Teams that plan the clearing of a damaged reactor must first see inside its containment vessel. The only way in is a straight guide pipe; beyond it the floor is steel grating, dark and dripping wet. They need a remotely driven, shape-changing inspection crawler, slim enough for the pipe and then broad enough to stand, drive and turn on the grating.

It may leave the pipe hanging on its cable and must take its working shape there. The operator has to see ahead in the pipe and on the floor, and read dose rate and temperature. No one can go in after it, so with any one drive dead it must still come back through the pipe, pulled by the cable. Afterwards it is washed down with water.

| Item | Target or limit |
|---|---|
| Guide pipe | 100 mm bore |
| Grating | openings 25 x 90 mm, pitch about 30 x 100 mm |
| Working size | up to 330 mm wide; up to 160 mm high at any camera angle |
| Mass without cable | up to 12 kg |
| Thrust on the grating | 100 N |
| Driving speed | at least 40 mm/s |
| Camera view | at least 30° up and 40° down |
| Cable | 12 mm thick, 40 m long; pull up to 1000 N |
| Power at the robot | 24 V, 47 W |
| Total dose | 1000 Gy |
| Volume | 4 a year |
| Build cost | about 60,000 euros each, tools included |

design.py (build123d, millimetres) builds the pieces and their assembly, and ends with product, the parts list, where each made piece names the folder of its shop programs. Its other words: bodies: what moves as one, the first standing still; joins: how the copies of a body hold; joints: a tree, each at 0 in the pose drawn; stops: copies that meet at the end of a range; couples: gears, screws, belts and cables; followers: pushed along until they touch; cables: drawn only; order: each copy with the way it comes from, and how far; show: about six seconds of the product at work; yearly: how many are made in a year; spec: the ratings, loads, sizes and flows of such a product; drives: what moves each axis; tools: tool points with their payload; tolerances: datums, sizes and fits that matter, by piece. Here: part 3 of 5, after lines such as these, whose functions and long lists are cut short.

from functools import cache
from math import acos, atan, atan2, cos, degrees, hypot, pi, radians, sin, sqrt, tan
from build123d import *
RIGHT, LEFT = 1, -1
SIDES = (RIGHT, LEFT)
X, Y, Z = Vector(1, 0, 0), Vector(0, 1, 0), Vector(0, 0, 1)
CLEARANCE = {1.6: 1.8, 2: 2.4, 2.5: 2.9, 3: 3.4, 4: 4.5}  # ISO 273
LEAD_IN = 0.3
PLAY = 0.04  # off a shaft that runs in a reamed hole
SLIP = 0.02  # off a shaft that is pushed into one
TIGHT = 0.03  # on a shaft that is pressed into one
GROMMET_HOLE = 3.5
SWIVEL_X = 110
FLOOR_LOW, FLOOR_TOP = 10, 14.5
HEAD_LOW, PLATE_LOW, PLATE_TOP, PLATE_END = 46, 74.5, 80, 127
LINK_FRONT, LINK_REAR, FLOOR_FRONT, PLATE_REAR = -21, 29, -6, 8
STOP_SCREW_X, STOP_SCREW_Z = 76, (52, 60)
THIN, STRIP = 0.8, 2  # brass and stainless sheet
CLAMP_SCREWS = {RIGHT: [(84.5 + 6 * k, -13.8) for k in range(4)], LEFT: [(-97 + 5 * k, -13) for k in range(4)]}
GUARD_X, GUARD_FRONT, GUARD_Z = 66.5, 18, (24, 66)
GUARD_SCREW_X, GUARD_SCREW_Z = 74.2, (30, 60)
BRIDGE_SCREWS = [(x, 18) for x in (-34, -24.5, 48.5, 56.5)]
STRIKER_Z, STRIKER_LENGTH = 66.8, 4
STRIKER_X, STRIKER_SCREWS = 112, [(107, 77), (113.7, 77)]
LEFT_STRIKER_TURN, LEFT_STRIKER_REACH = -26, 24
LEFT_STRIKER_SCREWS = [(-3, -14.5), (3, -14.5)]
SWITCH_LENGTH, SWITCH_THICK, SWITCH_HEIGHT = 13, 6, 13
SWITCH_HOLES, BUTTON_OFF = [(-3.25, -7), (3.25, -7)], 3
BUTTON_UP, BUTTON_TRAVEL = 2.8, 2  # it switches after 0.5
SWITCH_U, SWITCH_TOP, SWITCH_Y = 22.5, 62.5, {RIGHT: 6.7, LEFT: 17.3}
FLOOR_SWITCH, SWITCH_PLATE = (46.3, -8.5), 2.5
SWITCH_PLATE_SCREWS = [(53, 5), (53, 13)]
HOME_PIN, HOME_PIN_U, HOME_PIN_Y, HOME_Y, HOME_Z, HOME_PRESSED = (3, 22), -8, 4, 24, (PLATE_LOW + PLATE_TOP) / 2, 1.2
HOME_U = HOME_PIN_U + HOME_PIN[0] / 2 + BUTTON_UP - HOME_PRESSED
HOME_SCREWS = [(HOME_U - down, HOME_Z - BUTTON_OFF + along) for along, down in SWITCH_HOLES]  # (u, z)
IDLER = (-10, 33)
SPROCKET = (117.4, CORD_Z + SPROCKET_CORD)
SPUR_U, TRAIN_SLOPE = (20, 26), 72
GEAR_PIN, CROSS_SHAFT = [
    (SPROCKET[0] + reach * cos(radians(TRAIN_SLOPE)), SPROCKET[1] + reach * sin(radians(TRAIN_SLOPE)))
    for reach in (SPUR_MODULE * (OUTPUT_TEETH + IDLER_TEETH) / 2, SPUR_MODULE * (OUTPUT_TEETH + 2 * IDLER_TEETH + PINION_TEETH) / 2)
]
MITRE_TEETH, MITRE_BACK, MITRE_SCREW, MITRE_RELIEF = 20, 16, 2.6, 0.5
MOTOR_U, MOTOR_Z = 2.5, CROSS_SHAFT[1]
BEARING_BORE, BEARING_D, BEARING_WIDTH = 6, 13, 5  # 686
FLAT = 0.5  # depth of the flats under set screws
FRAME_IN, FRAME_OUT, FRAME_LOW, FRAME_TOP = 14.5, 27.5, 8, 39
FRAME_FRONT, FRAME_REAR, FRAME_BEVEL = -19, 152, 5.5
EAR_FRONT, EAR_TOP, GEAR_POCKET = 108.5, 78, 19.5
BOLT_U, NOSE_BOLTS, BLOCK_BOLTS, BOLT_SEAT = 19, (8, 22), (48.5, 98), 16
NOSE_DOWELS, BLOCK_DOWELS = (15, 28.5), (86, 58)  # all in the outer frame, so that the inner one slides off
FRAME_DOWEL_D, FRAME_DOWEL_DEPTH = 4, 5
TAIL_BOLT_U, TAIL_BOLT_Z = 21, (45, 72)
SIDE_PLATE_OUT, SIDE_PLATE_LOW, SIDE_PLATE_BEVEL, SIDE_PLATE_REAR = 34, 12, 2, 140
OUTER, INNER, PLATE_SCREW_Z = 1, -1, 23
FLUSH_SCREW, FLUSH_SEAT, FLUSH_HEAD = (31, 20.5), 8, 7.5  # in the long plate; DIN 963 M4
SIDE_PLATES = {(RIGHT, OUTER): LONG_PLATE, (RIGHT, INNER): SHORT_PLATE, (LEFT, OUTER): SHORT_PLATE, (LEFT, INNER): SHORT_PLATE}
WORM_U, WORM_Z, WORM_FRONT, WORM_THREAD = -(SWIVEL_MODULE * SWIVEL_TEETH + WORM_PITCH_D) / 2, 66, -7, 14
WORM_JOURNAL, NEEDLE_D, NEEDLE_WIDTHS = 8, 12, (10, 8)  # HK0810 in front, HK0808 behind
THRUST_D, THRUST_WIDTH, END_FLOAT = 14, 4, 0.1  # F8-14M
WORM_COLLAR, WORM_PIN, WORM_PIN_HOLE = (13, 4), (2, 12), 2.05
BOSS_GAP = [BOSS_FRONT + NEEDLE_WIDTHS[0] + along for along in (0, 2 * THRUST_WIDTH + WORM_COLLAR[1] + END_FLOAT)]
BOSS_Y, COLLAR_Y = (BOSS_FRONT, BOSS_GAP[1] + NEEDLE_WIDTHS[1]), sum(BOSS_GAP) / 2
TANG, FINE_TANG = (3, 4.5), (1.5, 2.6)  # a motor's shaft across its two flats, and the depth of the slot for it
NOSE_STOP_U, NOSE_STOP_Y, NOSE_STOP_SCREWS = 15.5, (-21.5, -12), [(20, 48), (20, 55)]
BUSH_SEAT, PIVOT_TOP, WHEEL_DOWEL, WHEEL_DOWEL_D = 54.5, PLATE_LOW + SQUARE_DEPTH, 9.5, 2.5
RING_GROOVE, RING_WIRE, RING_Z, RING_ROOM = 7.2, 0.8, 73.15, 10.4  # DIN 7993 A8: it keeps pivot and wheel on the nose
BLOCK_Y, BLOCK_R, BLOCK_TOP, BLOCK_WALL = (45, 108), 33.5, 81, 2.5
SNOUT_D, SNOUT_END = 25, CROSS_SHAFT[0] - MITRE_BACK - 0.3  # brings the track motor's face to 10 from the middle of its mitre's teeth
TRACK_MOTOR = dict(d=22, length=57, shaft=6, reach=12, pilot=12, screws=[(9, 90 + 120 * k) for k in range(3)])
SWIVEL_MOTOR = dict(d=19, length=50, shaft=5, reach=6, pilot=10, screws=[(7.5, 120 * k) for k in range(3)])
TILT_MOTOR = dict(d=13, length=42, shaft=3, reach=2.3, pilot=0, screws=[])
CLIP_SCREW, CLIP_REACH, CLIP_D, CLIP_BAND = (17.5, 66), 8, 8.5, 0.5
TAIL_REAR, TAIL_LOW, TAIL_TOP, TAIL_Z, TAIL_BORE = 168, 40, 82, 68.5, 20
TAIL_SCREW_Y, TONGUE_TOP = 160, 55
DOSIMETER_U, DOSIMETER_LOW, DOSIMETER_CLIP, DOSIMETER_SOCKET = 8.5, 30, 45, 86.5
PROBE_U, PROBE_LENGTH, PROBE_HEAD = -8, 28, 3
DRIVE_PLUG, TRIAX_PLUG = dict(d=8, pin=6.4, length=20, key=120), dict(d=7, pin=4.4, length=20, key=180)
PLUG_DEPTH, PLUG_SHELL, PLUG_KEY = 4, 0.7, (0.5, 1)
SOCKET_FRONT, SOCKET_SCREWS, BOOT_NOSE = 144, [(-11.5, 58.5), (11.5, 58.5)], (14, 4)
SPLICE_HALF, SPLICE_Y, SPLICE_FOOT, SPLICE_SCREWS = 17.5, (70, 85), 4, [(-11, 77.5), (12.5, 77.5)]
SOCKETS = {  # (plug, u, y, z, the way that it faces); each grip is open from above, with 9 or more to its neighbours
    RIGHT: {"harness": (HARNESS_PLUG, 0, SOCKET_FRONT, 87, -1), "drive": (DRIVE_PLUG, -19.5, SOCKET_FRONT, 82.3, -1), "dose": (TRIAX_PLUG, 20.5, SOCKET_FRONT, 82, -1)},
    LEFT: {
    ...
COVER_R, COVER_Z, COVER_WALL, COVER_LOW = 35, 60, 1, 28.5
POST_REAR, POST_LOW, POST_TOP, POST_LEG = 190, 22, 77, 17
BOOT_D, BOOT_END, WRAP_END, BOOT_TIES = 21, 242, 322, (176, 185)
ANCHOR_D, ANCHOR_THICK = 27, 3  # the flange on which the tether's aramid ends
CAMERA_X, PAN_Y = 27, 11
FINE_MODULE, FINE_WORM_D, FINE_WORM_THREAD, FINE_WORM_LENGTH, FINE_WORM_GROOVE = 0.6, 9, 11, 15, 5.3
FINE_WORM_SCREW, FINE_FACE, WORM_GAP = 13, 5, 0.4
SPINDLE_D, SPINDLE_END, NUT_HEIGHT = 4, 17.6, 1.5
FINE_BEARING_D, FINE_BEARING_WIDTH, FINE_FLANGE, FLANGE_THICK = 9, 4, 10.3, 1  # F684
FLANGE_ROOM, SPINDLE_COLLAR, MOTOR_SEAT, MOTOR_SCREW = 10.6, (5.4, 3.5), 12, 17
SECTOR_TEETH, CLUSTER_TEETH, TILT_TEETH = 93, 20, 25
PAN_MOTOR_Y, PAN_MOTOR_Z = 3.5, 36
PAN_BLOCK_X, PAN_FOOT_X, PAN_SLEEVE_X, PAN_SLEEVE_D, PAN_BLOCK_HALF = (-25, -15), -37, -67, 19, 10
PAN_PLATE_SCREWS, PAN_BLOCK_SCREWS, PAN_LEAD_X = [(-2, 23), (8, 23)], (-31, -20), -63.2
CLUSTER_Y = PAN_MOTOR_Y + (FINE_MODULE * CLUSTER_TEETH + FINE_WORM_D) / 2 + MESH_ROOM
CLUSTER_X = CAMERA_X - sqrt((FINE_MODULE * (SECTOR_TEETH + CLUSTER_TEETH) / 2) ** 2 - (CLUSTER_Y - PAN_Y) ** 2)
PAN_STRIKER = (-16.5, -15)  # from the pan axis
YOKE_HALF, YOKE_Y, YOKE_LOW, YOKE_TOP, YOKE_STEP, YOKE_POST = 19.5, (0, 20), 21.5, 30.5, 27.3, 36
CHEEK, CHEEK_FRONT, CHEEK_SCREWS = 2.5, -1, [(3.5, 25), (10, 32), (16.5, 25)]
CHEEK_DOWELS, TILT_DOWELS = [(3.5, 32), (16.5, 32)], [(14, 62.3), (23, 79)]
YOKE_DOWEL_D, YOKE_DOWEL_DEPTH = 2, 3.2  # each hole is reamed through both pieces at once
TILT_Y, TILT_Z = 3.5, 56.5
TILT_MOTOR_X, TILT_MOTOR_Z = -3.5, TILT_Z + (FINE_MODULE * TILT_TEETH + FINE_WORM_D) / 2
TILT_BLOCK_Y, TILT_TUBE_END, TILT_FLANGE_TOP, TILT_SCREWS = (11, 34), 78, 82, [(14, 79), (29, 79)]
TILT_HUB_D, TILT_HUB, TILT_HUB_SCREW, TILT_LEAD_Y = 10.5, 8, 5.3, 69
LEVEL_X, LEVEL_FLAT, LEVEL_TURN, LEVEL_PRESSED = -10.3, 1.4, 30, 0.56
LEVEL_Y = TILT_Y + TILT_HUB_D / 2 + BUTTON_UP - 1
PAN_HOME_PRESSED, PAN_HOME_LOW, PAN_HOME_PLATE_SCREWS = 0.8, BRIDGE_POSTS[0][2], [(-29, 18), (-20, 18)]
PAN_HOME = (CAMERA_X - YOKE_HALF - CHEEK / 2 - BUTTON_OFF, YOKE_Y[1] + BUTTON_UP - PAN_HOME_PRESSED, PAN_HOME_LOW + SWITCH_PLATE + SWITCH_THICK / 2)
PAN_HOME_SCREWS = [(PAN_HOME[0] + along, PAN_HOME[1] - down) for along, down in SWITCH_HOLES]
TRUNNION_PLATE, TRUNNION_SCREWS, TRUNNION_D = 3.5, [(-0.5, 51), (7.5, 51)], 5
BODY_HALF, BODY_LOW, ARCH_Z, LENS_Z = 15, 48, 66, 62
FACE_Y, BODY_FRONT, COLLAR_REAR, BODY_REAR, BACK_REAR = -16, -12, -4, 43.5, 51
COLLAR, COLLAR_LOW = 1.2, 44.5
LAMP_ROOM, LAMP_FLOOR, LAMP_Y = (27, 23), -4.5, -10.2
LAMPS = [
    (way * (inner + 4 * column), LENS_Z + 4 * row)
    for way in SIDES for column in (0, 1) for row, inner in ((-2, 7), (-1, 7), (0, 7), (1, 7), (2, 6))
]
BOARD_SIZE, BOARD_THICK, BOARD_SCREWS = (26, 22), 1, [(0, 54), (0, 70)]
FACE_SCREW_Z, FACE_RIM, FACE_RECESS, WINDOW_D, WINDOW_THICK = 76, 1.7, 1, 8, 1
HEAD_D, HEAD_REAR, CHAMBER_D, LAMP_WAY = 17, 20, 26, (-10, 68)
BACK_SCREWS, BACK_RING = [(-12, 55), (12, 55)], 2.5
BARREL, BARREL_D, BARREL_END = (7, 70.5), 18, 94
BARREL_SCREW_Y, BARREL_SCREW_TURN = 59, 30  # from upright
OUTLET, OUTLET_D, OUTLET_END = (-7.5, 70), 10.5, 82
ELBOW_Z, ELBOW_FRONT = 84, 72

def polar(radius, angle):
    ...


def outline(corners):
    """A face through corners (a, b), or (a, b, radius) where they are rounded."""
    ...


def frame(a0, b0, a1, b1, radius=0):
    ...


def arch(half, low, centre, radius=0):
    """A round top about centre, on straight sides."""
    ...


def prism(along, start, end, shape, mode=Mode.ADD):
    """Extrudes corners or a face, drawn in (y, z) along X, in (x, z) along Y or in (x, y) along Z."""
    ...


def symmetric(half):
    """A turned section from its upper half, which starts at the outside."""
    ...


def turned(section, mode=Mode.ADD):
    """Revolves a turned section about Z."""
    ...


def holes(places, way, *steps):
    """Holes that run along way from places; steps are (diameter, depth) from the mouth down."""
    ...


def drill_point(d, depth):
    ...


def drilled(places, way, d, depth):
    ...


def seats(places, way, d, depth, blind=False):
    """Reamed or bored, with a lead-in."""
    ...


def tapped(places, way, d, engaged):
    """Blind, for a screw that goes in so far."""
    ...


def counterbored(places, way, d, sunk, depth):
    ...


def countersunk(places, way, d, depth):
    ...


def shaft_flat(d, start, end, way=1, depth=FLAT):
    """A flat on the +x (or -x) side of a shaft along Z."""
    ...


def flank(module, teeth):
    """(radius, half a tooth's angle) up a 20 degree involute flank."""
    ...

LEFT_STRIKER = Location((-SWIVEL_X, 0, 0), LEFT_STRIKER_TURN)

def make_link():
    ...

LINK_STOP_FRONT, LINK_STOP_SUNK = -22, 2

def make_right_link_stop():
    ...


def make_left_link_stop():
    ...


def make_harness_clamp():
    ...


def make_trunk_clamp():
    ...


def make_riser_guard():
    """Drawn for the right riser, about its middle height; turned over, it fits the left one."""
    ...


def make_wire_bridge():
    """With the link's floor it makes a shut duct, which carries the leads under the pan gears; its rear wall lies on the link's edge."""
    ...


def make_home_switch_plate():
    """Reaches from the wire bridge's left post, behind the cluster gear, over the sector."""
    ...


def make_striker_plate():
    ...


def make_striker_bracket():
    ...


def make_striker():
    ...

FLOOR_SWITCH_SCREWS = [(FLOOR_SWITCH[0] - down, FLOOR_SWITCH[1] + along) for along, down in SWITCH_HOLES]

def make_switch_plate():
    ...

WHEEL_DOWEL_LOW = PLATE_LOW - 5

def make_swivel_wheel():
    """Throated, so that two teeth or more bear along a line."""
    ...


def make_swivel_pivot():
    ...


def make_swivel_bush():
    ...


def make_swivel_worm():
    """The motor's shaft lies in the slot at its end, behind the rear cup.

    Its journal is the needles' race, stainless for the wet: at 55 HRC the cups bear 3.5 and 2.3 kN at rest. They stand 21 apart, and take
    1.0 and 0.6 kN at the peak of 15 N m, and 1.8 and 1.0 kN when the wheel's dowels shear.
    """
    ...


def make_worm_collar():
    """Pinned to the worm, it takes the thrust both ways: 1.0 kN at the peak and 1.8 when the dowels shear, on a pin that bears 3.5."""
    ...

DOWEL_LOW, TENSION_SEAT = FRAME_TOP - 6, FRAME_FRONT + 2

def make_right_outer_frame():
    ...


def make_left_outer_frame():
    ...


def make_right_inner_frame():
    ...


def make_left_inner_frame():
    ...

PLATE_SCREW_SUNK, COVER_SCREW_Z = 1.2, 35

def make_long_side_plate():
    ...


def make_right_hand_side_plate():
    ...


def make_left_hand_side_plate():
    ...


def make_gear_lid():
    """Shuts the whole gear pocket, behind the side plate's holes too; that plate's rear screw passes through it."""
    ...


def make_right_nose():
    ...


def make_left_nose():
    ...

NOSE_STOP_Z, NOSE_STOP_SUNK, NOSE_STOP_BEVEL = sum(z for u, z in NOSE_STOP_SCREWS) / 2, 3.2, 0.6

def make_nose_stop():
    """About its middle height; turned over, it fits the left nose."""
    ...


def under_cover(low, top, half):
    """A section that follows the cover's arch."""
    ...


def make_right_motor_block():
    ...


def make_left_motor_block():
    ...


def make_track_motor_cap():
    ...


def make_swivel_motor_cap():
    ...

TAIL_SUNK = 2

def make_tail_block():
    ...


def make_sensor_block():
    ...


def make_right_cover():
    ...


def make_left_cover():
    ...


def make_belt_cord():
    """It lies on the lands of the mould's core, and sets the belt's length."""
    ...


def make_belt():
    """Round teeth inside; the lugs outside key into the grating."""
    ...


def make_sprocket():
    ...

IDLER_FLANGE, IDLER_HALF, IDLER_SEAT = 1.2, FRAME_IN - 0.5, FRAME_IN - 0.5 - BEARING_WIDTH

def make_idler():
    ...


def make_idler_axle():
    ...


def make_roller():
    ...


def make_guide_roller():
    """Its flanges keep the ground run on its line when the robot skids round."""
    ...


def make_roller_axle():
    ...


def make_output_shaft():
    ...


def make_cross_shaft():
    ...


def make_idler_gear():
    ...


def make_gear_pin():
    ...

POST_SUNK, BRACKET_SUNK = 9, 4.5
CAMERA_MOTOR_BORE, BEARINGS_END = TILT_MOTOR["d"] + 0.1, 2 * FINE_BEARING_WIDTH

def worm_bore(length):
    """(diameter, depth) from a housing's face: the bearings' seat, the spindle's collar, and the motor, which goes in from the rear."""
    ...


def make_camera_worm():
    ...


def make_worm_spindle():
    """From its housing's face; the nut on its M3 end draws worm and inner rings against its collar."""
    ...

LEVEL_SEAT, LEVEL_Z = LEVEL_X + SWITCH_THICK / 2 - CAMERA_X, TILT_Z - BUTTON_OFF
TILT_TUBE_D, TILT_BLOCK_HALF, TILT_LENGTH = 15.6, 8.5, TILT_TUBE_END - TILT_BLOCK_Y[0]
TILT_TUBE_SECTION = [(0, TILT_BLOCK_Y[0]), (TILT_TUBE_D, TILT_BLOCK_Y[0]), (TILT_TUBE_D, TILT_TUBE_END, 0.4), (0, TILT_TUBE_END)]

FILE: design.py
def make_tilt_housing():
    """About the motor's axis; two dowels in the cheek set the worm's centre distance."""
    with BuildPart() as housing:
        turned(TILT_TUBE_SECTION)
        add(housing.part.rotate(Axis.X, -90), mode=Mode.REPLACE)
        half, top, flange = TILT_BLOCK_HALF, TILT_FLANGE_TOP - TILT_MOTOR_Z, 4
        prism(Y, *TILT_BLOCK_Y, [
            (half, -half), (half, top), (half - flange, top), (half - flange, half), (-3.5, half), (-half, 3.5), (-half, -3.5), (-3.5, -half),
        ])
        holes([(0, TILT_BLOCK_Y[0], 0)], Y, *worm_bore(TILT_LENGTH))
        drilled([(half, y, z - TILT_MOTOR_Z) for y, z in TILT_SCREWS], -X, 2, flange)
        seats([(half, y, z - TILT_MOTOR_Z) for y, z in TILT_DOWELS], -X, YOKE_DOWEL_D, YOKE_DOWEL_DEPTH, blind=True)
        drilled([(0, TILT_BLOCK_Y[0] + MOTOR_SCREW, 0)], -X, 2, half)
        drilled([(0, TILT_LEAD_Y, 0)], -Z, GROMMET_HOLE, half)  # for the level switch's lead
    return housing.part


TILT_CAP_SECTION = [
    (GROMMET_HOLE, -1.5, 0.3), (TILT_TUBE_D, -1.5, 0.4), (TILT_TUBE_D, 0), (CAMERA_MOTOR_BORE - 0.08, 0), (CAMERA_MOTOR_BORE - 0.08, 6, 0.4),
    (GROMMET_HOLE, 6),
]


def make_tilt_cap():
    with BuildPart() as cap:
        turned(TILT_CAP_SECTION)
    return cap.part


TRUNNION_END = {RIGHT: YOKE_HALF + CHEEK + 0.1 - BODY_HALF, LEFT: CAMERA_X - TILT_MOTOR_X + TILT_HUB - BODY_HALF}


def trunnion_section(side):
    shoulder, plate = YOKE_HALF - BODY_HALF - 0.1, 26
    journal = TRUNNION_D - PLAY - TIGHT * (side == LEFT)  # the left one's bush closes as it is pressed in
    return [
        (0, -2), (5 - SLIP, -2, LEAD_IN), (5 - SLIP, 0), (plate, 0), (plate, TRUNNION_PLATE), (7, TRUNNION_PLATE), (7, shoulder), (journal, shoulder),
        (journal, TRUNNION_END[side], LEAD_IN), (0, TRUNNION_END[side]),
    ]


def trunnion(side):
    """About the tilt axis, with +x toward the lens; its plate butts against the camera's collar."""
    with BuildPart() as pin:
        turned(trunnion_section(side))
        half, up = TILT_Y - COLLAR_REAR, -side
        prism(Z, -2, TRUNNION_END[side], [(x, up * y, r) for x, y, r in arch(half, BODY_LOW - 0.5 - TILT_Z, 2.5, 1)], Mode.INTERSECT)
        countersunk([(TILT_Y - y, up * (z - TILT_Z), TRUNNION_PLATE) for y, z in TRUNNION_SCREWS], -Z, 2, TRUNNION_PLATE)
        if side == RIGHT:
            tapped([(0, 0, TRUNNION_END[side])], -Z, 3, 4)
        else:
            shaft_flat(TRUNNION_D, TRUNNION_END[side] - 5, TRUNNION_END[side])
    return pin.part


def make_right_trunnion():
    return trunnion(RIGHT)


def make_left_trunnion():
    return trunnion(LEFT)


# ---------------------------------------------------------------- Camera
def lamp_room(width, height, radius):
    return frame(-width / 2, LENS_Z - height / 2, width / 2, LENS_Z + height / 2, radius)


HEAD_SCREW_Y, FACE_BEVEL, FACE_SUNK, BACK_SUNK = 15, 1.2, 3, 4


def make_camera_body():
    with BuildPart() as body:
        prism(Y, BODY_FRONT, BODY_REAR, arch(BODY_HALF, BODY_LOW, ARCH_Z, 1))
        prism(Y, BODY_FRONT, COLLAR_REAR, arch(BODY_HALF + COLLAR, COLLAR_LOW, ARCH_Z, 1))
        tapped([(0, BODY_FRONT, FACE_SCREW_Z)], Y, 2, 4)
        # rooms for the lamps, the CCD head and the splices
        prism(Y, BODY_FRONT, LAMP_FLOOR, lamp_room(*LAMP_ROOM, 4), Mode.SUBTRACT)
        seats([(0, LAMP_FLOOR, LENS_Z)], Y, HEAD_D, HEAD_REAR - LAMP_FLOOR)
        seats([(0, BODY_REAR, ARCH_Z)], -Y, CHAMBER_D, BODY_REAR - HEAD_REAR)
        drilled([(LAMP_WAY[0], LAMP_FLOOR, LAMP_WAY[1])], Y, 3.2, HEAD_REAR - LAMP_FLOOR)
        drilled([(0, HEAD_SCREW_Y, BODY_LOW)], Z, 3, LENS_Z - BODY_LOW)
        tapped([(x, BODY_REAR, z) for x, z in BACK_SCREWS], -Y, 2, 4.5)
        for way in SIDES:
            seats([(way * BODY_HALF, TILT_Y, TILT_Z)], -X * way, 5, 2.8, blind=True)
            tapped([(way * BODY_HALF, *place) for place in TRUNNION_SCREWS], -X * way, 2, 4.5)
    return body.part


def face_outline(inset):
    return arch(BODY_HALF - inset, BODY_LOW + inset, ARCH_Z, 5.5 - inset)


def make_faceplate():
    with BuildPart() as plate:
        prism(Y, FACE_Y, BODY_FRONT, face_outline(0))
        chamfer(plate.faces().sort_by(Axis.Y)[0].edges(), FACE_BEVEL)
        prism(Y, BODY_FRONT, LAMP_Y - 1, lamp_room(LAMP_ROOM[0] - 0.1, LAMP_ROOM[1] - 0.1, 4))
        for x, z in BOARD_SCREWS:
            with Locations(Plane((x, LAMP_Y - 0.5, z), z_dir=Y)):
                Cylinder(2, 1)
        prism(Y, FACE_Y, FACE_Y + FACE_RECESS, face_outline(FACE_RIM), Mode.SUBTRACT)
        front, through = FACE_Y + FACE_RECESS, LAMP_Y - FACE_Y - FACE_RECESS
        drilled([(x, front, z) for x, z in LAMPS], Y, 3.1, through)
        drilled([(0, front, LENS_Z)], Y, WINDOW_D + 0.2, WINDOW_THICK)  # one pane over the lens alone
        drilled([(0, front, LENS_Z)], Y, 6.2, through)
        counterbored([(0, front, FACE_SCREW_Z)], Y, 2, FACE_SUNK - FACE_RECESS, BODY_FRONT - front)
        tapped([(x, LAMP_Y, z) for x, z in BOARD_SCREWS], -Y, 1.6, 2)
    return plate.part


BOARD_LENS_HOLE, BOARD_CORNER = 6.6, 3.5


def make_lamp_board():
    """About the lens, with the lamps on top."""
    with BuildPart() as board:
        with BuildSketch():
            RectangleRounded(*BOARD_SIZE, BOARD_CORNER)
            Circle(BOARD_LENS_HOLE / 2, mode=Mode.SUBTRACT)
            with Locations(*[(x, z - LENS_Z) for x, z in BOARD_SCREWS]):
                Circle(CLEARANCE[1.6] / 2, mode=Mode.SUBTRACT)
        extrude(amount=BOARD_THICK)
    return board.part


BACK_SPIGOT, BACK_SEAT, BACK_BEVEL, BACK_GROOVE = 5, 6.5, 7, (CHAMBER_D - 2.4, 2)


def make_camera_back():
    with BuildPart() as back:
        prism(Y, BODY_REAR, BACK_REAR, arch(BODY_HALF + 0.3, BODY_LOW, ARCH_Z, 1))
        prism(  # clears the sector when the camera looks up
            X, -BODY_HALF - 1, BODY_HALF + 1, [(BACK_REAR - BACK_BEVEL, BODY_LOW), (BACK_REAR, BODY_LOW), (BACK_REAR, BODY_LOW + BACK_BEVEL)],
            Mode.SUBTRACT,
        )
        with BuildPart(mode=Mode.PRIVATE) as plug:
            d, (root, wide) = CHAMBER_D - 0.05, BACK_GROOVE
            turned([
                (0, 0), (d, 0), (d, BACK_RING - wide / 2), (root, BACK_RING - wide / 2), (root, BACK_RING + wide / 2), (d, BACK_RING + wide / 2),
                (d, BACK_SPIGOT, 0.5), (0, BACK_SPIGOT),
            ])
        add(Plane((0, BODY_REAR, ARCH_Z), z_dir=-Y) * plug.part)
        counterbored([(x, BACK_REAR, z) for x, z in BACK_SCREWS], -Y, 2, BACK_SUNK, BACK_REAR - BODY_REAR)
        for (x, z), d in ((BARREL, 10), (OUTLET, 8)):
            seats([(x, BACK_REAR, z)], -Y, d, BACK_SEAT)
            drilled([(x, BACK_REAR, z)], -Y, 5, BACK_REAR - BODY_REAR + BACK_SPIGOT)
    return back.part


def spigot(d):
    return [(d + TIGHT, 0.5 - BACK_SEAT, LEAD_IN), (d + TIGHT, 0)]


BARREL_BORE = 30
BARREL_SECTION = [
    (5, 0.5 - BACK_SEAT), *spigot(10), (BARREL_D, 0, 0.3), (BARREL_D, BARREL_END - BACK_REAR, 0.6), (0, BARREL_END - BACK_REAR),
    *drill_point(5, BARREL_BORE)[::-1],
]
OUTLET_SECTION = [(5, 0.5 - BACK_SEAT), *spigot(8), (OUTLET_D, 0, 0.3), (OUTLET_D, OUTLET_END - BACK_REAR, 0.4), (5, OUTLET_END - BACK_REAR)]


BARREL_PORT = Vector(-sin(radians(BARREL_SCREW_TURN)), cos(radians(BARREL_SCREW_TURN)), 0)


def make_rear_barrel():
    """Closed at its far end; its bore is spare room for the leads, and a set screw shuts the port through which the camera is leak-tested."""
    with BuildPart() as barrel:
        turned(BARREL_SECTION)
        drilled([(0, 0, BARREL_SCREW_Y - BACK_REAR)], BARREL_PORT, 2, BARREL_D)
    return barrel.part


def make_cable_outlet():
    with BuildPart() as outlet:
        turned(OUTLET_SECTION)
    return outlet.part


# ---------------------------------------------------------------- Bought parts
def hex_socket(top, across, depth):
    prism(Z, top - depth, top, [polar(across / sqrt(3), 60 * k) for k in range(6)], Mode.SUBTRACT)


def shank(d, length):
    return [(0, -length), (d, -length, 0.12 * d)]


def make_cap_screw(d, length):
    """ISO 4762"""
    head, key = {2: (3.8, 1.5), 2.5: (4.5, 2), 3: (5.5, 2.5), 4: (7, 3)}[d]
    with BuildPart() as screw:
        turned([*shank(d, length), (d, 0), (head, 0), (head, d, 0.1 * d), (0, d)])
        hex_socket(d, key, 0.55 * d)
    return screw.part

def make_button_screw(d, length):
    """ISO 7380"""
    head, height, key = {2.5: (4.7, 1.4, 1.5), 3: (5.7, 1.65, 2), 4: (7.6, 2.2, 2.5)}[d]
    with BuildPart() as screw:
        turned([
            *shank(d, length), (d, 0), (head, 0), (head, 0.15 * height), (0.9 * head, 0.42 * height), (0.7 * head, 0.78 * height),
            (0.5 * head, height), (0, height),
        ])
        hex_socket(height, key, 0.7 * height)
    return screw.part


def make_pan_screw(d, length):
    """ISO 7045"""
    head, height = 2 * d, 0.8 * d
    with BuildPart() as screw:
        turned([*shank(d, length), (d, 0), (head, 0), (head, 0.45 * height), (0.85 * head, 0.8 * height), (0.6 * head, height), (0, height)])
        for a, b in ((0.5 * d, 0.11 * d), (0.11 * d, 0.5 * d)):
            prism(Z, 0.4 * height, height, frame(-a, -b, a, b), Mode.SUBTRACT)
    return screw.part


def make_sunk_screw(d, length):
    """ISO 10642"""
    with BuildPart() as screw:
        turned([*shank(d, length), (d, -0.62 * d), (2.24 * d, 0), (0, 0)])
        hex_socket(0, 0.64 * d, 0.44 * d)
    return screw.part


def make_slotted_screw():
    """DIN 963 M4 x 12"""
    with BuildPart() as screw:
        turned([*shank(4, 12), (4, (4 - FLUSH_HEAD) / 2), (FLUSH_HEAD, 0), (0, 0)])
        prism(Z, -1, 0, frame(-FLUSH_HEAD, -0.5, FLUSH_HEAD, 0.5), Mode.SUBTRACT)
    return screw.part


def make_set_screw(d, length):
    """ISO 4026"""
    with BuildPart() as screw:
        turned([*shank(d, length), (d, 0), (0, 0)])
        hex_socket(0, d / 2, 1.2)
    return screw.part


def make_dowel(d, length):
    """ISO 2338"""
    with BuildPart() as pin:
        turned([(0, 0), (d, 0, 0.1 * d), (d, length, 0.1 * d), (0, length)])
    return pin.part


def make_spring_pin():
    """ISO 8748, about its middle, as it sits in its hole."""
    with BuildPart() as pin:
        turned(symmetric([(WORM_PIN_HOLE + TIGHT, WORM_PIN[1] / 2, LEAD_IN), (0.7, WORM_PIN[1] / 2)]))
    return pin.part


def make_snap_ring():
    """DIN 7993 A8"""
    with BuildPart() as ring:
        Torus((RING_GROOVE + RING_WIRE) / 2, RING_WIRE / 2, major_angle=345)
    return ring.part


def make_thin_nut():
    """ISO 4035 M3"""
    with BuildPart() as nut:
        turned([(3, 0), (5.5, 0), (6.4, 0.26), (6.4, NUT_HEIGHT - 0.26), (5.5, NUT_HEIGHT), (3, NUT_HEIGHT)])
        prism(Z, 0, NUT_HEIGHT, [polar(5.5 / sqrt(3), 60 * k) for k in range(6)], Mode.INTERSECT)
    return nut.part


def make_bearing_inner(bore, land, width):
    with BuildPart() as ring:
        turned([(bore, 0, 0.2), (land, 0), (land, width), (bore, width, 0.2)])
    return ring.part


def make_bearing_outer(land, rim, d, width, flange=0):
    """With its seals, from the inner ring's land to its own rim; a flange lies at z = 0."""
    with BuildPart() as ring:
        edge = [(flange, 0), (flange, FLANGE_THICK), (d, FLANGE_THICK)] if flange else [(d, 0, 0.3)]
        turned([(land + 0.2, 0.3), (rim, 0.3), (rim, 0), *edge, (d, width, 0.3), (rim, width), (rim, width - 0.3), (land + 0.2, width - 0.3)])
    return ring.part


def make_needle_bearing(width):
    """HK0808, HK0810"""
    with BuildPart() as cup:
        bore = WORM_JOURNAL + 0.03
        turned([(bore, 0), (NEEDLE_D, 0, 0.4), (NEEDLE_D, width, 0.4), (bore, width)])
    return cup.part


THRUST_WASHER = 1.2


def make_thrust_washer():
    """F8-14M: the ring that turns with the shaft."""
    with BuildPart() as ring:
        turned([
            (WORM_JOURNAL, THRUST_WIDTH - THRUST_WASHER), (THRUST_D - 0.2, THRUST_WIDTH - THRUST_WASHER), (THRUST_D - 0.2, THRUST_WIDTH, 0.3),
            (WORM_JOURNAL, THRUST_WIDTH),
        ])
    return ring.part


def make_thrust_cage():
    """F8-14M: the standing ring at z = 0, with the caged balls."""
    with BuildPart() as ring:
        bore, top = WORM_JOURNAL + 0.2, THRUST_WIDTH - THRUST_WASHER - 0.02
        turned([(bore, 0), (THRUST_D, 0, 0.3), (THRUST_D, THRUST_WASHER), (THRUST_D - 0.8, THRUST_WASHER), (THRUST_D - 0.8, top), (bore, top)])
    return ring.part


def make_o_ring(bore, cord):
    with BuildPart() as ring:
        Torus((bore + cord) / 2, cord / 2)
    return ring.part


def make_grommet(bore, length):
    """Its head lies above z = 0."""
    with BuildPart() as grommet:
        turned([(bore, -length), (GROMMET_HOLE + 0.3, -length, 0.4), (GROMMET_HOLE + 0.3, 0), (6, 0), (6, 1, 0.4), (bore, 1)])
    return grommet.part


SLEEVING_Y = (BODY_REAR - BACK_SPIGOT - 1, OUTLET_END - 5)


def make_sleeving():
    """Lines the wires' way out of the camera."""
    with BuildPart() as sleeving:
        turned([(4.4, SLEEVING_Y[0]), (4.95, SLEEVING_Y[0]), (4.95, SLEEVING_Y[1]), (4.4, SLEEVING_Y[1])])
    return sleeving.part


def make_e_clip(groove, outside, thick):
    """DIN 6799, open toward +x"""
    with BuildPart() as clip:
        turned([(groove, 0), (outside, 0), (outside, thick), (groove, thick)])
        mouth = [(0, 0.42), (0.38, 0.42), (1.25, 0.69)]
        prism(Z, 0, thick, [(groove * a, groove * b * way) for way in SIDES for a, b in mouth[::way]], Mode.SUBTRACT)
    return clip.part


def make_gearmotor(motor):
    """Planetary head and motor, behind their face at z = 0."""
    d, length, bore = motor["d"], motor["length"], motor["shaft"] + 0.06
    with BuildPart() as case:
        pilot = [(bore, 1.5), (motor["pilot"] - SLIP, 1.5, 0.3), (motor["pilot"] - SLIP, 0)] if motor["pilot"] else [(bore, 0)]
        seam = [(d, -length / 2 + 0.3), (d - 0.6, -length / 2), (d, -length / 2 - 0.3)]
        turned([(0, -6), (bore, -6), *pilot, (d, 0, 0.3), *seam, (d, -length, 0.5), (0, -length)])
        if motor["screws"]:
            drilled([(*polar(*screw), 0) for screw in motor["screws"]], -Z, 2, 4.5)
    return case.part


def make_motor_shaft(motor, flat, tang=None):
    """With a flat on -x, or with two that leave a tang."""
    with BuildPart() as shaft:
        turned([(0, -5.9), (motor["shaft"], -5.9), (motor["shaft"], motor["reach"], 0.3), (0, motor["reach"])])
        for way in SIDES if tang else [-1]:
            shaft_flat(motor["shaft"], motor["reach"] - flat, motor["reach"], way, (motor["shaft"] - tang) / 2 if tang else FLAT)
    return shaft.part


def make_mitre_gear():
    """Module 1, 20 teeth, from its back face toward the cone's apex; that face is relieved, so that it touches a bearing's inner ring only."""
    pitch, toe, apex = MITRE_TEETH / 2, 0.7, Vector(0, 0, MITRE_BACK)
    heel = MITRE_BACK - pitch
    with BuildPart() as gear:
        cone = lambda out, scale: (2 * scale * (pitch + out / sqrt(2)), MITRE_BACK - scale * (pitch - out / sqrt(2)))
        turned([
            (6, 0, LEAD_IN), (8, 0), (8, MITRE_RELIEF), (14, MITRE_RELIEF, 0.3), (14, cone(-1.8, 1)[1]), cone(-1.8, 1), cone(1, 1), cone(1, toe),
            cone(-1.8, toe), (6, cone(-1.8, toe)[1]),
        ])
        # a gap is that of the spur gear on the back cone, drawn in toward the apex
        virtual = MITRE_TEETH * sqrt(2)
        side = [polar(r, 180 / virtual - half + 0.1) for r, half in flank(1, virtual)]
        side.append((side[-1][0] + 0.5, side[-1][1] + 0.3))
        points = [Vector(pitch + (a - virtual / 2) / sqrt(2), way * b, heel + (a - virtual / 2) / sqrt(2)) for way in SIDES for a, b in side[::way]]
        gap = Solid.make_loft([Wire.make_polygon([apex + (point - apex) * scale for point in points]) for scale in (1.1, toe - 0.1)], ruled=True)
        add([gap.rotate(Axis.Z, 360 * (k + 0.5) / MITRE_TEETH) for k in range(MITRE_TEETH)], mode=Mode.SUBTRACT)
        drilled([(0, 0, MITRE_SCREW)], X, 3, 7)
    return gear.part


def make_switch_body():
    """Sealed, with its potted leads below; the top lies at z = 0."""
    with BuildPart() as body:
        half = SWITCH_LENGTH / 2
        prism(Y, -SWITCH_THICK / 2, SWITCH_THICK / 2, [(-half, 0, 0.5), (half, 0, 0.5), (half, -SWITCH_HEIGHT, 2), (-half, -SWITCH_HEIGHT, 2)])
        drilled([(along, -SWITCH_THICK / 2, down) for along, down in SWITCH_HOLES], Y, 2.2, SWITCH_THICK)
        drilled([(-BUTTON_OFF, 0, 0)], -Z, 3.1, 3.1 + BUTTON_TRAVEL)
    return body.part


def make_switch_button():
    with BuildPart() as button:
        with BuildSketch(Plane.XZ):
            add(outline([(0, -3), (1.5, -3), (1.5, BUTTON_UP, 1.2), (0, BUTTON_UP)]))
        revolve(axis=Axis.Z)
    return button.part


def make_lamp():
    """3 mm LED"""
    with BuildPart() as lamp:
        with BuildSketch(Plane.XZ):
            add(outline([(0, 0), (1.9, 0), (1.9, 1), (1.5, 1), (1.5, 5.15, 1.35), (0, 5.15)]))
        revolve(axis=Axis.Z)
    return lamp.part


def make_window():
    with BuildPart() as pane:
        turned([(0, 0), (WINDOW_D, 0), (WINDOW_D, WINDOW_THICK, 0.2), (0, WINDOW_THICK)])
    return pane.part


def make_ccd_head():
    """From its front face at z = 0, with the lens toward +z; the flat under its set screw keeps its view upright."""
    with BuildPart() as head:
        lens, length = LAMP_FLOOR - FACE_Y - FACE_RECESS - WINDOW_THICK - 0.2, HEAD_REAR - LAMP_FLOOR
        turned([
            (0, -length), (HEAD_D - 0.05, -length, 0.5), (HEAD_D - 0.05, 0, 0.3), (6, 0), (6, lens, 0.3), (4.5, lens), (3.5, lens - 1),
            (0, lens - 0.6),
        ])
        shaft_flat(HEAD_D, -length, -length / 2)
    return head.part


def make_pipe_camera():
    """Lens and ring of lamps toward +z, from the flange that meets the tail block; clocked by a flat, like the CCD head."""
    with BuildPart() as camera:
        d, length = TAIL_BORE - 0.05, TAIL_REAR - FRAME_REAR
        turned([(0, -length), (d, -length, 0.5), (d, 0), (24, 0), (24, 3, 0.5), (8, 3), (6, 1.5), (0, 2)])
        shaft_flat(TAIL_BORE, -length, -length / 4)
        with Locations((0, 0, 3)), PolarLocations(8, 8):
            Cylinder(1.5, 1, mode=Mode.SUBTRACT)
    return camera.part


def keyed_pin(d, length):
    """The nose of the tether's plug, below z = 0."""
    with BuildPart() as pin:
        turned([(0, -length), (d, -length, LEAD_IN), (d, 0), (0, 0)])
        shaft_flat(d, -length, 0)
    return pin.part


def plug_nose(size):
    """A sleeve with its two keys, below z = 0."""
    with BuildPart() as nose:
        d, bore, (high, wide) = size["pin"], size["pin"] - 2 * PLUG_SHELL, PLUG_KEY
        turned([(bore, -PLUG_DEPTH), (d, -PLUG_DEPTH, LEAD_IN), (d, 0), (bore, 0)])
        for turn in (0, size["key"]):
            prism(Z, 1 - PLUG_DEPTH, 0, Rot(0, 0, turn) * outline(frame((d - PLUG_SHELL) / 2, -wide / 2, d / 2 + high, wide / 2)))
    return nose.part


def make_plug(size):
    """Its ribbed release sleeve stands on z = 0."""
    with BuildPart() as plug:
        d, length = size["d"], size["length"]
        ribs = [point for z in (3, 6, 9) for point in ((d, z), (d - 0.8, z + 0.5), (d, z + 1))]
        turned([(0, 0), (d, 0), *ribs, (d, 13), (d - 0.4, 13), (d - 0.4, length, 0.2), (0, length)])
        add(plug_nose(size))
    return plug.part


def socket(side, name):
    """Its mouth, from the crawler's swivel axis, with z outward."""
    size, u, y, z, way = SOCKETS[side][name]
    return at((side * u, y, z), Y * way, X)


def sockets(side, *names):
    add([socket(side, name) * plug_nose(SOCKETS[side][name][0]) for name in names], mode=Mode.SUBTRACT)


def make_tether_socket():
    """Takes the tether's boot from behind, and three plugs from the front."""
    with BuildPart() as block:
        prism(Y, SOCKET_FRONT, FRAME_REAR, frame(-FRAME_IN + 0.2, TONGUE_TOP + 0.5, FRAME_IN - 0.2, EAR_TOP + 1))
        prism(Y, SOCKET_FRONT, FRAME_REAR, under_cover(EAR_TOP + 0.2, COVER_Z + COVER_R, FRAME_OUT - 2))
        add(at((0, FRAME_REAR, TAIL_Z), Y, X) * keyed_pin(*BOOT_NOSE), mode=Mode.SUBTRACT)
        sockets(RIGHT, *SOCKETS[RIGHT])
        drilled([(u, SOCKET_FRONT, z) for u, z in SOCKET_SCREWS], Y, CLEARANCE[2], FRAME_REAR - SOCKET_FRONT)
    return block.part


def make_tether_boot():
    """The potted plug of the tether, from the tail block's rear face."""
    with BuildPart() as boot:
        d, length = TAIL_BORE - 0.05, TAIL_REAR - FRAME_REAR
        turned([
            (0, -length), (d, -length, 0.5), (d, 0), (ANCHOR_D, 0), (ANCHOR_D, ANCHOR_THICK), (BOOT_D, ANCHOR_THICK),
            (BOOT_D, BOOT_END - TAIL_REAR - 6), (14, BOOT_END - TAIL_REAR), (12, WRAP_END - TAIL_REAR), (0, WRAP_END - TAIL_REAR),
        ])
        add(Pos(0, 0, -length) * keyed_pin(*BOOT_NOSE))
    return boot.part


def make_tether_wrap():
    with BuildPart() as wrap:
        length = WRAP_END - BOOT_END
        with BuildSketch(Plane.XZ):
            add(outline([(7, 0), (8.5, 0), (12.5, 12, 12), (12, 34, 12), (9, 42, 8), (10.5, 54, 20), (9.5, length - 5, 6), (7, length), (6, length)]))
        revolve(axis=Axis.Z)
    return wrap.part


def make_cable_tie(bore, width):
    with BuildPart() as tie:
        turned([(bore, 0), (bore + 2.2, 0, 0.3), (bore + 2.2, width, 0.3), (bore, width)])
    return tie.part


ELBOW_D = 10


def make_elbow():
    """Potted on the outlet's end; it turns the harness forward."""
    with BuildPart() as elbow:
        rise, back = ELBOW_Z - OUTLET[1], OUTLET_END + 4
        prism(X, -5.2, 5.2, [
            (OUTLET_END, -5.5, 1), (back + 6, -5.5, 5), (back + 2, rise + 5.5, 6), (OUTLET_END - 3, rise + 5.5, 1), (OUTLET_END - 3, rise - 7, 1),
            (OUTLET_END, rise - 7),
        ])
        prism(Y, ELBOW_FRONT, back + 6, arch(5.2, -5.5, rise + 0.3, 1), Mode.INTERSECT)
        with Locations(Plane((0, ELBOW_FRONT - 4, rise), z_dir=Y)):
            Cylinder(ELBOW_D / 2, OUTLET_END - ELBOW_FRONT + 2, align=(Align.CENTER, Align.CENTER, Align.MIN))
        with Locations(Plane((0, OUTLET_END, 0), z_dir=Y)):
            Cylinder(2.45, 8)
    return elbow.part


def make_p_clip():
    """About its screw hole, with the eye toward -x."""
    with BuildPart() as clip:
        eye = (-CLIP_REACH, CLIP_BAND + CLIP_D / 2)
        with BuildSketch(Plane.XZ):
            with Locations(eye):
                Circle(CLIP_D / 2 + CLIP_BAND)
            add(outline(frame(eye[0], 0, 3, 2 * CLIP_BAND)))
            with Locations(eye):
                Circle(CLIP_D / 2, mode=Mode.SUBTRACT)
        extrude(amount=3.5, both=True)
        drilled([(0, 0, 0)], Z, CLEARANCE[2.5], 2 * CLIP_BAND)
    return clip.part


def make_dosimeter():
    """Its chamber is at the lower end; its stem carries the triaxial socket up over the frames, where it faces forward."""
    with BuildPart() as chamber:
        half = CLIP_D / 2
        turned([(0, DOSIMETER_LOW), (CLIP_D, DOSIMETER_LOW, 2), (CLIP_D, DOSIMETER_SOCKET), (0, DOSIMETER_SOCKET)])
        prism(Y, -half, half, frame(-half, DOSIMETER_SOCKET - half, half, DOSIMETER_SOCKET + half, 1))
        add(at((0, -half, DOSIMETER_SOCKET), -Y, X) * plug_nose(TRIAX_PLUG), mode=Mode.SUBTRACT)
    return chamber.part


def make_thermocouple():
    """Its head stands on z = 0."""
    with BuildPart() as probe:
        turned([(0, -PROBE_LENGTH), (2, -PROBE_LENGTH, 0.6), (2, 0), (4, 0), (4, PROBE_HEAD, 0.5), (0, PROBE_HEAD)])
    return probe.part


def make_splice():
    with BuildPart() as splice:
        top = COVER_Z + BLOCK_R
        prism(Y, *SPLICE_Y, under_cover(BLOCK_TOP, top, SPLICE_HALF))
        sockets(LEFT, "trunk", "drive", "camera", "heat")
        counterbored([(-u, y, top) for u, y in SPLICE_SCREWS], -Z, 2, top - BLOCK_TOP - SPLICE_FOOT, top - BLOCK_TOP)
    return splice.part


SHRINK_FOOT, SHRINK_TOP = Vector(67, FLOOR_SWITCH[1], 27.5), Vector(68.5, -10, 38)


def make_lead_sleeve():
    """Shrunk over the end of the braid on the floor switch's lead."""
    with BuildPart() as sleeve:
        length = (SHRINK_TOP - SHRINK_FOOT).length
        turned([(2, 0), (4, 0, 0.4), (4, length, 0.4), (2, length)])
    return sleeve.part


# ---------------------------------------------------------------- Places
def at(point, way=Z, x=None):
    """A piece's z along way, and its x along x."""
    return Location(Plane(Vector(point), x_dir=x, z_dir=way))


def on(side, point=(0, 0, 0), way=Z, x=None):
    """The same on a crawler, whose u points outward."""
    out = lambda v: Vector(side * v.X, v.Y, v.Z)
    return at(out(Vector(point) + X * SWIVEL_X), out(way), out(x) if x else None)


def yz(angle):
    return Vector(0, *polar(1, angle))


def face_screws(place, motor):
    return [place * Pos(*polar(*screw), 0) for screw in motor["screws"]]


def set_screw(place, z, shaft, length, way=-X):
    """A set screw of that length, whose tip bears on a shaft's flat."""
    return place * at(way * (shaft / 2 - FLAT + length) + Z * z, way)


def on_round(place, z, d, length, way):
    """The same on a round face."""
    return set_screw(place, z, d + 2 * FLAT - 0.06, length, way)


def track_motor(side):
    return at(on(side, (MOTOR_U, SNOUT_END - BLOCK_WALL, MOTOR_Z)).position, Y, -X)


def swivel_motor(side):
    return on(side, (WORM_U, BLOCK_Y[0] + BLOCK_WALL, WORM_Z), -Y, X)


def motor_caps(side):
    return on(side, (MOTOR_U, BLOCK_Y[0], MOTOR_Z), Y), on(side, (WORM_U, BLOCK_Y[1], WORM_Z), -Y)


def worm(side):
    return on(side, (WORM_U, WORM_FRONT, WORM_Z), Y, X)


def boss_faces(side):
    """The inner faces of the front and the rear ear, with z toward the collar."""
    return [on(side, (WORM_U, y, WORM_Z), way) for y, way in zip(BOSS_GAP, (Y, -Y))]


def plugged(side, name):
    return Pos(side * SWIVEL_X, 0, 0) * socket(side, name)


def axle(side, centre, turn=0):
    return on(side, (0, *centre), X, yz(turn))


MITRE_TURN = Vector(sin(pi / MITRE_TEETH), 0, cos(pi / MITRE_TEETH))  # half a tooth from upright


def mitres(side):
    return on(
        side, (MOTOR_U, CROSS_SHAFT[0] - MITRE_BACK, MOTOR_Z), Y, MITRE_TURN,
    ), on(side, (MOTOR_U - MITRE_BACK, *CROSS_SHAFT), X, yz(TRAIN_SLOPE))


def flanged_bearings(side):
    """Sprocket and cross shaft in the outer frame, then the same in the inner one."""
    return [on(side, (way * (FRAME_IN - 1), *centre), X * way) for way in SIDES for centre in (SPROCKET, CROSS_SHAFT)]


def idler_bearings(side):
    return [on(side, (way * IDLER_SEAT, *IDLER), X * way) for way in SIDES]


def worm_turn(needed):
    """How far a camera worm is turned from facing its wheel with +x, to have a groove at z = needed there."""
    return 360 * (FINE_WORM_GROOVE - needed) / (pi * FINE_MODULE)


SWITCHES = [
    *[on(side, (SWITCH_U + SWITCH_THICK / 2, SWITCH_Y[side], SWITCH_TOP), Z, Y) for side in SIDES],
    at((*FLOOR_SWITCH, FLOOR_TOP + SWITCH_PLATE + SWITCH_THICK / 2), -X, -Y),
    at((LEVEL_X, LEVEL_Y, LEVEL_Z), -Y, -Z),
    *[on(side, (HOME_U, HOME_Y, HOME_Z - BUTTON_OFF), -X, -Z) for side in SIDES],
    at(PAN_HOME, -Y, -X),
]
PRESSED = (0, 0, 0, LEVEL_PRESSED, HOME_PRESSED, HOME_PRESSED, PAN_HOME_PRESSED)
STRIKERS = [
    at((STRIKER_X, LINK_FRONT - STRIP, STRIKER_Z), -Y),
    LEFT_STRIKER * at((0, -LEFT_STRIKER_REACH - STRIP, STRIKER_Z), -Y),
    at((CAMERA_X + PAN_STRIKER[0], PAN_Y + PAN_STRIKER[1], YOKE_LOW), -Z),
]
CAMERA, PAN = Pos(CAMERA_X, 0, 0), Pos(CAMERA_X, PAN_Y, 0)
PAN_WORM, PAN_LEADS = at((PAN_BLOCK_X[1], PAN_MOTOR_Y, PAN_MOTOR_Z), X, Y), Vector(PAN_LEAD_X, PAN_MOTOR_Y, PAN_MOTOR_Z)
TILT_WORM = at((TILT_MOTOR_X, TILT_BLOCK_Y[0], TILT_MOTOR_Z), -Y, -Z)
TILT_WHEEL = at((TILT_MOTOR_X, TILT_Y, TILT_Z), -X, -Y)
MESH = degrees(atan2(CLUSTER_Y - PAN_Y, CLUSTER_X - CAMERA_X))
CLUSTER_TURN = (MESH - 180 + (MESH * SECTOR_TEETH / 360 % 1 + 0.5) * 360 / CLUSTER_TEETH) % (360 / CLUSTER_TEETH)
SPINDLES = [
    PAN_WORM * Rot(0, 0, worm_turn(CLUSTER_X + radians(CLUSTER_TURN) * FINE_MODULE * CLUSTER_TEETH / 2 - PAN_BLOCK_X[1] - WORM_GAP)),
    TILT_WORM * Rot(0, 0, worm_turn(TILT_BLOCK_Y[0] - WORM_GAP - TILT_Y + pi * FINE_MODULE * TILT_TEETH / 4)),
]
FINE_BEARINGS = [face * at((0, 0, z), Z * way) for face in (PAN_WORM, TILT_WORM) for z, way in ((0, -1), (-BEARINGS_END, 1))]
P_CLIPS = [on(RIGHT, (*CLIP_SCREW, BLOCK_TOP), Z, X), on(LEFT, (DOSIMETER_U - CLIP_REACH, FRAME_REAR, DOSIMETER_CLIP), -Y, -X)]
CCD_HEAD, PIPE_CAMERA = CAMERA * at((0, LAMP_FLOOR, LENS_Z), -Y, -Z), on(LEFT, (0, TAIL_REAR, TAIL_Z), Y, Z)
REAR_BARREL, TETHER_BOOT = CAMERA * at((BARREL[0], BACK_REAR, BARREL[1]), Y, -X), on(RIGHT, (0, TAIL_REAR, TAIL_Z), Y, X)

if __name__ == "__main__":
    belt, roller, roller_axle, sprocket, idler, idler_axle = make_belt(), make_roller(), make_roller_axle(), make_sprocket(), make_idler(), make_idler_axle()
    wheel, pivot, bush, swivel_worm = make_swivel_wheel(), make_swivel_pivot(), make_swivel_bush(), make_swivel_worm()
    needles, thrust_washer, thrust_cage = [make_needle_bearing(width) for width in NEEDLE_WIDTHS], make_thrust_washer(), make_thrust_cage()
    worm_collar, worm_pin, pivot_ring = make_worm_collar(), make_spring_pin(), make_snap_ring()
    output_shaft, cross_shaft, mitre = make_output_shaft(), make_cross_shaft(), make_mitre_gear()
    idler_gear, gear_pin, lid = make_idler_gear(), make_gear_pin(), make_gear_lid()
    nose_stop, track_cap, swivel_cap = make_nose_stop(), make_track_motor_cap(), make_swivel_motor_cap()
    left_hand_plate, guard, striker, camera_worm = make_left_hand_side_plate(), make_riser_guard(), make_striker(), make_camera_worm()
    inner_ring, outer_ring = make_bearing_inner(BEARING_BORE, 8.2, BEARING_WIDTH), make_bearing_outer(8.2, 11, BEARING_D, BEARING_WIDTH)
    flanged_ring, guide_roller, cord, spindle = make_bearing_outer(8.2, 11, BEARING_D, BEARING_WIDTH, 15), make_guide_roller(), make_belt_cord(), make_worm_spindle()
    fine_inner, fine_outer = make_bearing_inner(SPINDLE_D, 5.6, FINE_BEARING_WIDTH), make_bearing_outer(5.6, 7.8, FINE_BEARING_D, FINE_BEARING_WIDTH, FINE_FLANGE)
    track_case, swivel_case = make_gearmotor(TRACK_MOTOR), make_gearmotor(SWIVEL_MOTOR)
    track_shaft, swivel_shaft = make_motor_shaft(TRACK_MOTOR, 10), make_motor_shaft(SWIVEL_MOTOR, 4.5, TANG[0])
    camera_shaft, plug, triax_plug = make_motor_shaft(TILT_MOTOR, 2.1, FINE_TANG[0]), make_plug(DRIVE_PLUG), make_plug(TRIAX_PLUG)
    switch, plunger, lamp, p_clip = make_switch_body(), make_switch_button(), make_lamp(), make_p_clip()
    long_grommet, short_grommet = make_grommet(1.8, 10), make_grommet(1.5, 3)
    cap, domed, pan_head, sunk, grub, dowel = (
        cache(make)
        for make in (make_cap_screw, make_button_screw, make_pan_screw, make_sunk_screw, make_set_screw, make_dowel)
    )
    assembly = Compound(children=[
        # the link
        Location() * make_link(),  # Link-1
        Location() * make_right_link_stop(),  # Right link stop-1
        Location() * make_left_link_stop(),  # Left link stop-1
        *[at((side * STOP_SCREW_X, LINK_STOP_FRONT + LINK_STOP_SUNK, z), -Y) * cap(3, 10) for side in SIDES for z in STOP_SCREW_Z],  # Link stop screw
        Location() * make_harness_clamp(),  # Harness clamp-1
        Location() * make_trunk_clamp(),  # Trunk clamp-1
        *[Pos(x, y, PLATE_TOP + THIN) * pan_head(2, 4) for side in SIDES for x, y in CLAMP_SCREWS[side]],  # Clamp screw
        *[at((0, 0, sum(GUARD_Z) / 2), Z * side, X * side) * guard for side in SIDES],  # Riser guard
        *[at((side * GUARD_SCREW_X, LINK_REAR + THIN, z), Y) * pan_head(2, 4) for side in SIDES for z in GUARD_SCREW_Z],  # Guard screw
        Location() * make_wire_bridge(),  # Wire bridge-1
        *[at((*place, FLOOR_LOW), -Z) * sunk(2, 8) for place in BRIDGE_SCREWS],  # Bridge screw
        Location() * make_home_switch_plate(),  # Home switch plate-1
        *[Pos(*place, PAN_HOME_LOW + SWITCH_PLATE) * pan_head(2, 6) for place in PAN_HOME_PLATE_SCREWS],  # Home plate screw
        *[on(side, (HOME_PIN_U, HOME_PIN_Y, HOME_Z), Y) * dowel(*HOME_PIN) for side in SIDES],  # Home pin
        Location() * make_striker_plate(),  # Striker plate-1
        LEFT_STRIKER * make_striker_bracket(),  # Striker bracket-1
        *[at((x, LINK_FRONT - STRIP, z), -Y) * pan_head(2, 5) for x, z in STRIKER_SCREWS],  # Striker plate screw
        *[LEFT_STRIKER * Pos(x, y, PLATE_TOP + STRIP) * pan_head(2, 5) for x, y in LEFT_STRIKER_SCREWS],  # Striker plate screw
        *[place * striker for place in STRIKERS],  # Striker
        *[place * Pos(0, 0, STRIKER_LENGTH) * pan_head(2, 6) for place in STRIKERS[:2]],  # Striker screw
        STRIKERS[2] * Pos(0, 0, STRIKER_LENGTH) * pan_head(2, 8),  # Pan striker screw-1
        Location() * make_switch_plate(),  # Switch plate-1
        *[Pos(x, y, FLOOR_TOP + SWITCH_PLATE) * domed(2.5, 6) for x, y in SWITCH_PLATE_SCREWS],  # Switch plate screw
        *[place * switch for place in SWITCHES],  # Limit switch
        *[place * Pos(-BUTTON_OFF, 0, -down) * plunger for place, down in zip(SWITCHES, PRESSED)],  # Switch button
        *[Pos(x, y, FLOOR_TOP + SWITCH_PLATE + SWITCH_THICK) * pan_head(2, 8) for x, y in FLOOR_SWITCH_SCREWS],  # Floor switch screw
        *[Pos(*place, PAN_HOME[2] + SWITCH_THICK / 2) * pan_head(2, 8) for place in PAN_HOME_SCREWS],  # Floor switch screw
        at(SHRINK_FOOT, SHRINK_TOP - SHRINK_FOOT) * make_lead_sleeve(),  # Lead sleeve-1
        # the swivels
        *[on(side) * wheel for side in SIDES],  # Swivel wheel
        *[on(side) * pivot for side in SIDES],  # Swivel pivot
        *[on(side, (way * WHEEL_DOWEL, 0, WHEEL_DOWEL_LOW)) * dowel(WHEEL_DOWEL_D, 8) for side in SIDES for way in SIDES],  # Wheel dowel
        *[on(side, (0, 0, RING_Z)) * pivot_ring for side in SIDES],  # Pivot ring
        *[on(side, (0, 0, PLATE_TOP)) * sunk(4, 12) for side in SIDES],  # Pivot screw
        *[on(side) * bush for side in SIDES],  # Swivel bush
        *[worm(side) * swivel_worm for side in SIDES],  # Swivel worm
        *[boss_faces(side)[0] * Pos(0, 0, -NEEDLE_WIDTHS[0]) * needles[0] for side in SIDES],  # Front needle bearing
        *[boss_faces(side)[1] * Pos(0, 0, -NEEDLE_WIDTHS[1]) * needles[1] for side in SIDES],  # Needle bearing

        *[face * thrust_cage for side in SIDES for face in boss_faces(side)],  # Thrust bearing cage
        *[face * thrust_washer for side in SIDES for face in boss_faces(side)],  # Thrust bearing washer
        *[on(side, (WORM_U, COLLAR_Y, WORM_Z), Y, X) * worm_collar for side in SIDES],  # Worm collar
        *[on(side, (WORM_U, COLLAR_Y, WORM_Z)) * worm_pin for side in SIDES],  # Worm pin
        *[swivel_motor(side) * swivel_case for side in SIDES],  # Swivel motor
        *[swivel_motor(side) * swivel_shaft for side in SIDES],  # Swivel motor shaft
        *[place * Pos(0, 0, BLOCK_WALL) * sunk(2, 6) for side in SIDES for place in face_screws(swivel_motor(side), SWIVEL_MOTOR)],  # Swivel motor screw
        # the crawlers' frames
        Pos(SWIVEL_X, 0, 0) * make_right_outer_frame(),  # Right outer frame-1
        Pos(SWIVEL_X, 0, 0) * make_right_inner_frame(),  # Right inner frame-1
        Pos(SWIVEL_X, 0, 0) * make_right_nose(),  # Right nose-1
        Pos(SWIVEL_X, 0, 0) * make_right_motor_block(),  # Right motor block-1
        Pos(SWIVEL_X, 0, 0) * make_long_side_plate(),  # Long side plate-1
        Pos(SWIVEL_X, 0, 0) * make_right_cover(),  # Right cover-1
        Pos(-SWIVEL_X, 0, 0) * make_left_outer_frame(),  # Left outer frame-1
        Pos(-SWIVEL_X, 0, 0) * make_left_inner_frame(),  # Left inner frame-1
        Pos(-SWIVEL_X, 0, 0) * make_left_nose(),  # Left nose-1
        Pos(-SWIVEL_X, 0, 0) * make_left_motor_block(),  # Left motor block-1
        *[Pos(side * SWIVEL_X, 0, 0) * left_hand_plate for side in SIDES],  # Left hand side plate
        Pos(-SWIVEL_X, 0, 0) * make_right_hand_side_plate(),  # Right hand side plate-1
        Pos(-SWIVEL_X, 0, 0) * make_left_cover(),  # Left cover-1
        *[on(side, (BOLT_U, y, DOWEL_LOW)) * dowel(FRAME_DOWEL_D, 10) for side in SIDES for y in NOSE_DOWELS + BLOCK_DOWELS],  # Frame dowel
        *[on(side, (way * BOLT_U, y, BOLT_SEAT), -Z) * cap(3, 30) for side in SIDES for y in NOSE_BOLTS + BLOCK_BOLTS for way in SIDES],  # Frame screw
        *[on(side, (0, 0, NOSE_STOP_Z), Z * side, X) * nose_stop for side in SIDES],  # Nose stop
        *[on(side, (u, NOSE_STOP_Y[0] + NOSE_STOP_SUNK, z), -Y) * cap(3, 10) for side in SIDES for u, z in NOSE_STOP_SCREWS],  # Nose stop screw
        *[on(side, (SWITCH_U + SWITCH_THICK, SWITCH_Y[side] + along, SWITCH_TOP + down), X) * pan_head(2, 10) for side in SIDES for along, down in SWITCH_HOLES],  # Nose switch screw
        *[on(side, (u, HOME_Y - SWITCH_THICK / 2, z), -Y) * pan_head(2, 10) for side in SIDES for u, z in HOME_SCREWS],  # Home switch screw
        Pos(SWIVEL_X, 0, 0) * make_tail_block(),  # Tail block-1
        Pos(-SWIVEL_X, 0, 0) * make_sensor_block(),  # Sensor block-1
        *[on(RIGHT, (way * TAIL_BOLT_U, POST_REAR - POST_SUNK, z), Y) * cap(3, 35) for way in SIDES for z in TAIL_BOLT_Z],  # Post screw
        *[on(LEFT, (way * TAIL_BOLT_U, TAIL_REAR - TAIL_SUNK, z), Y) * cap(3, 20) for way in SIDES for z in TAIL_BOLT_Z],  # Tail screw
        on_round(TETHER_BOOT, TAIL_SCREW_Y - TAIL_REAR, TAIL_BORE, 4, -Y) * grub(3, 4),  # Tail set screw-1
        set_screw(PIPE_CAMERA, TAIL_SCREW_Y - TAIL_REAR, TAIL_BORE, 4, X) * grub(3, 4),  # Tail set screw-2
        *[on(side, (way * (SIDE_PLATE_OUT - PLATE_SCREW_SUNK), y, PLATE_SCREW_Z), X * way) * domed(4, 12) for (side, way), plate in SIDE_PLATES.items() for y in plate["screws"]],  # Side plate screw
        on(RIGHT, (SIDE_PLATE_OUT - (FLUSH_SEAT - FLUSH_HEAD) / 2, *FLUSH_SCREW), X, Y) * make_slotted_screw(),  # Flush screw-1
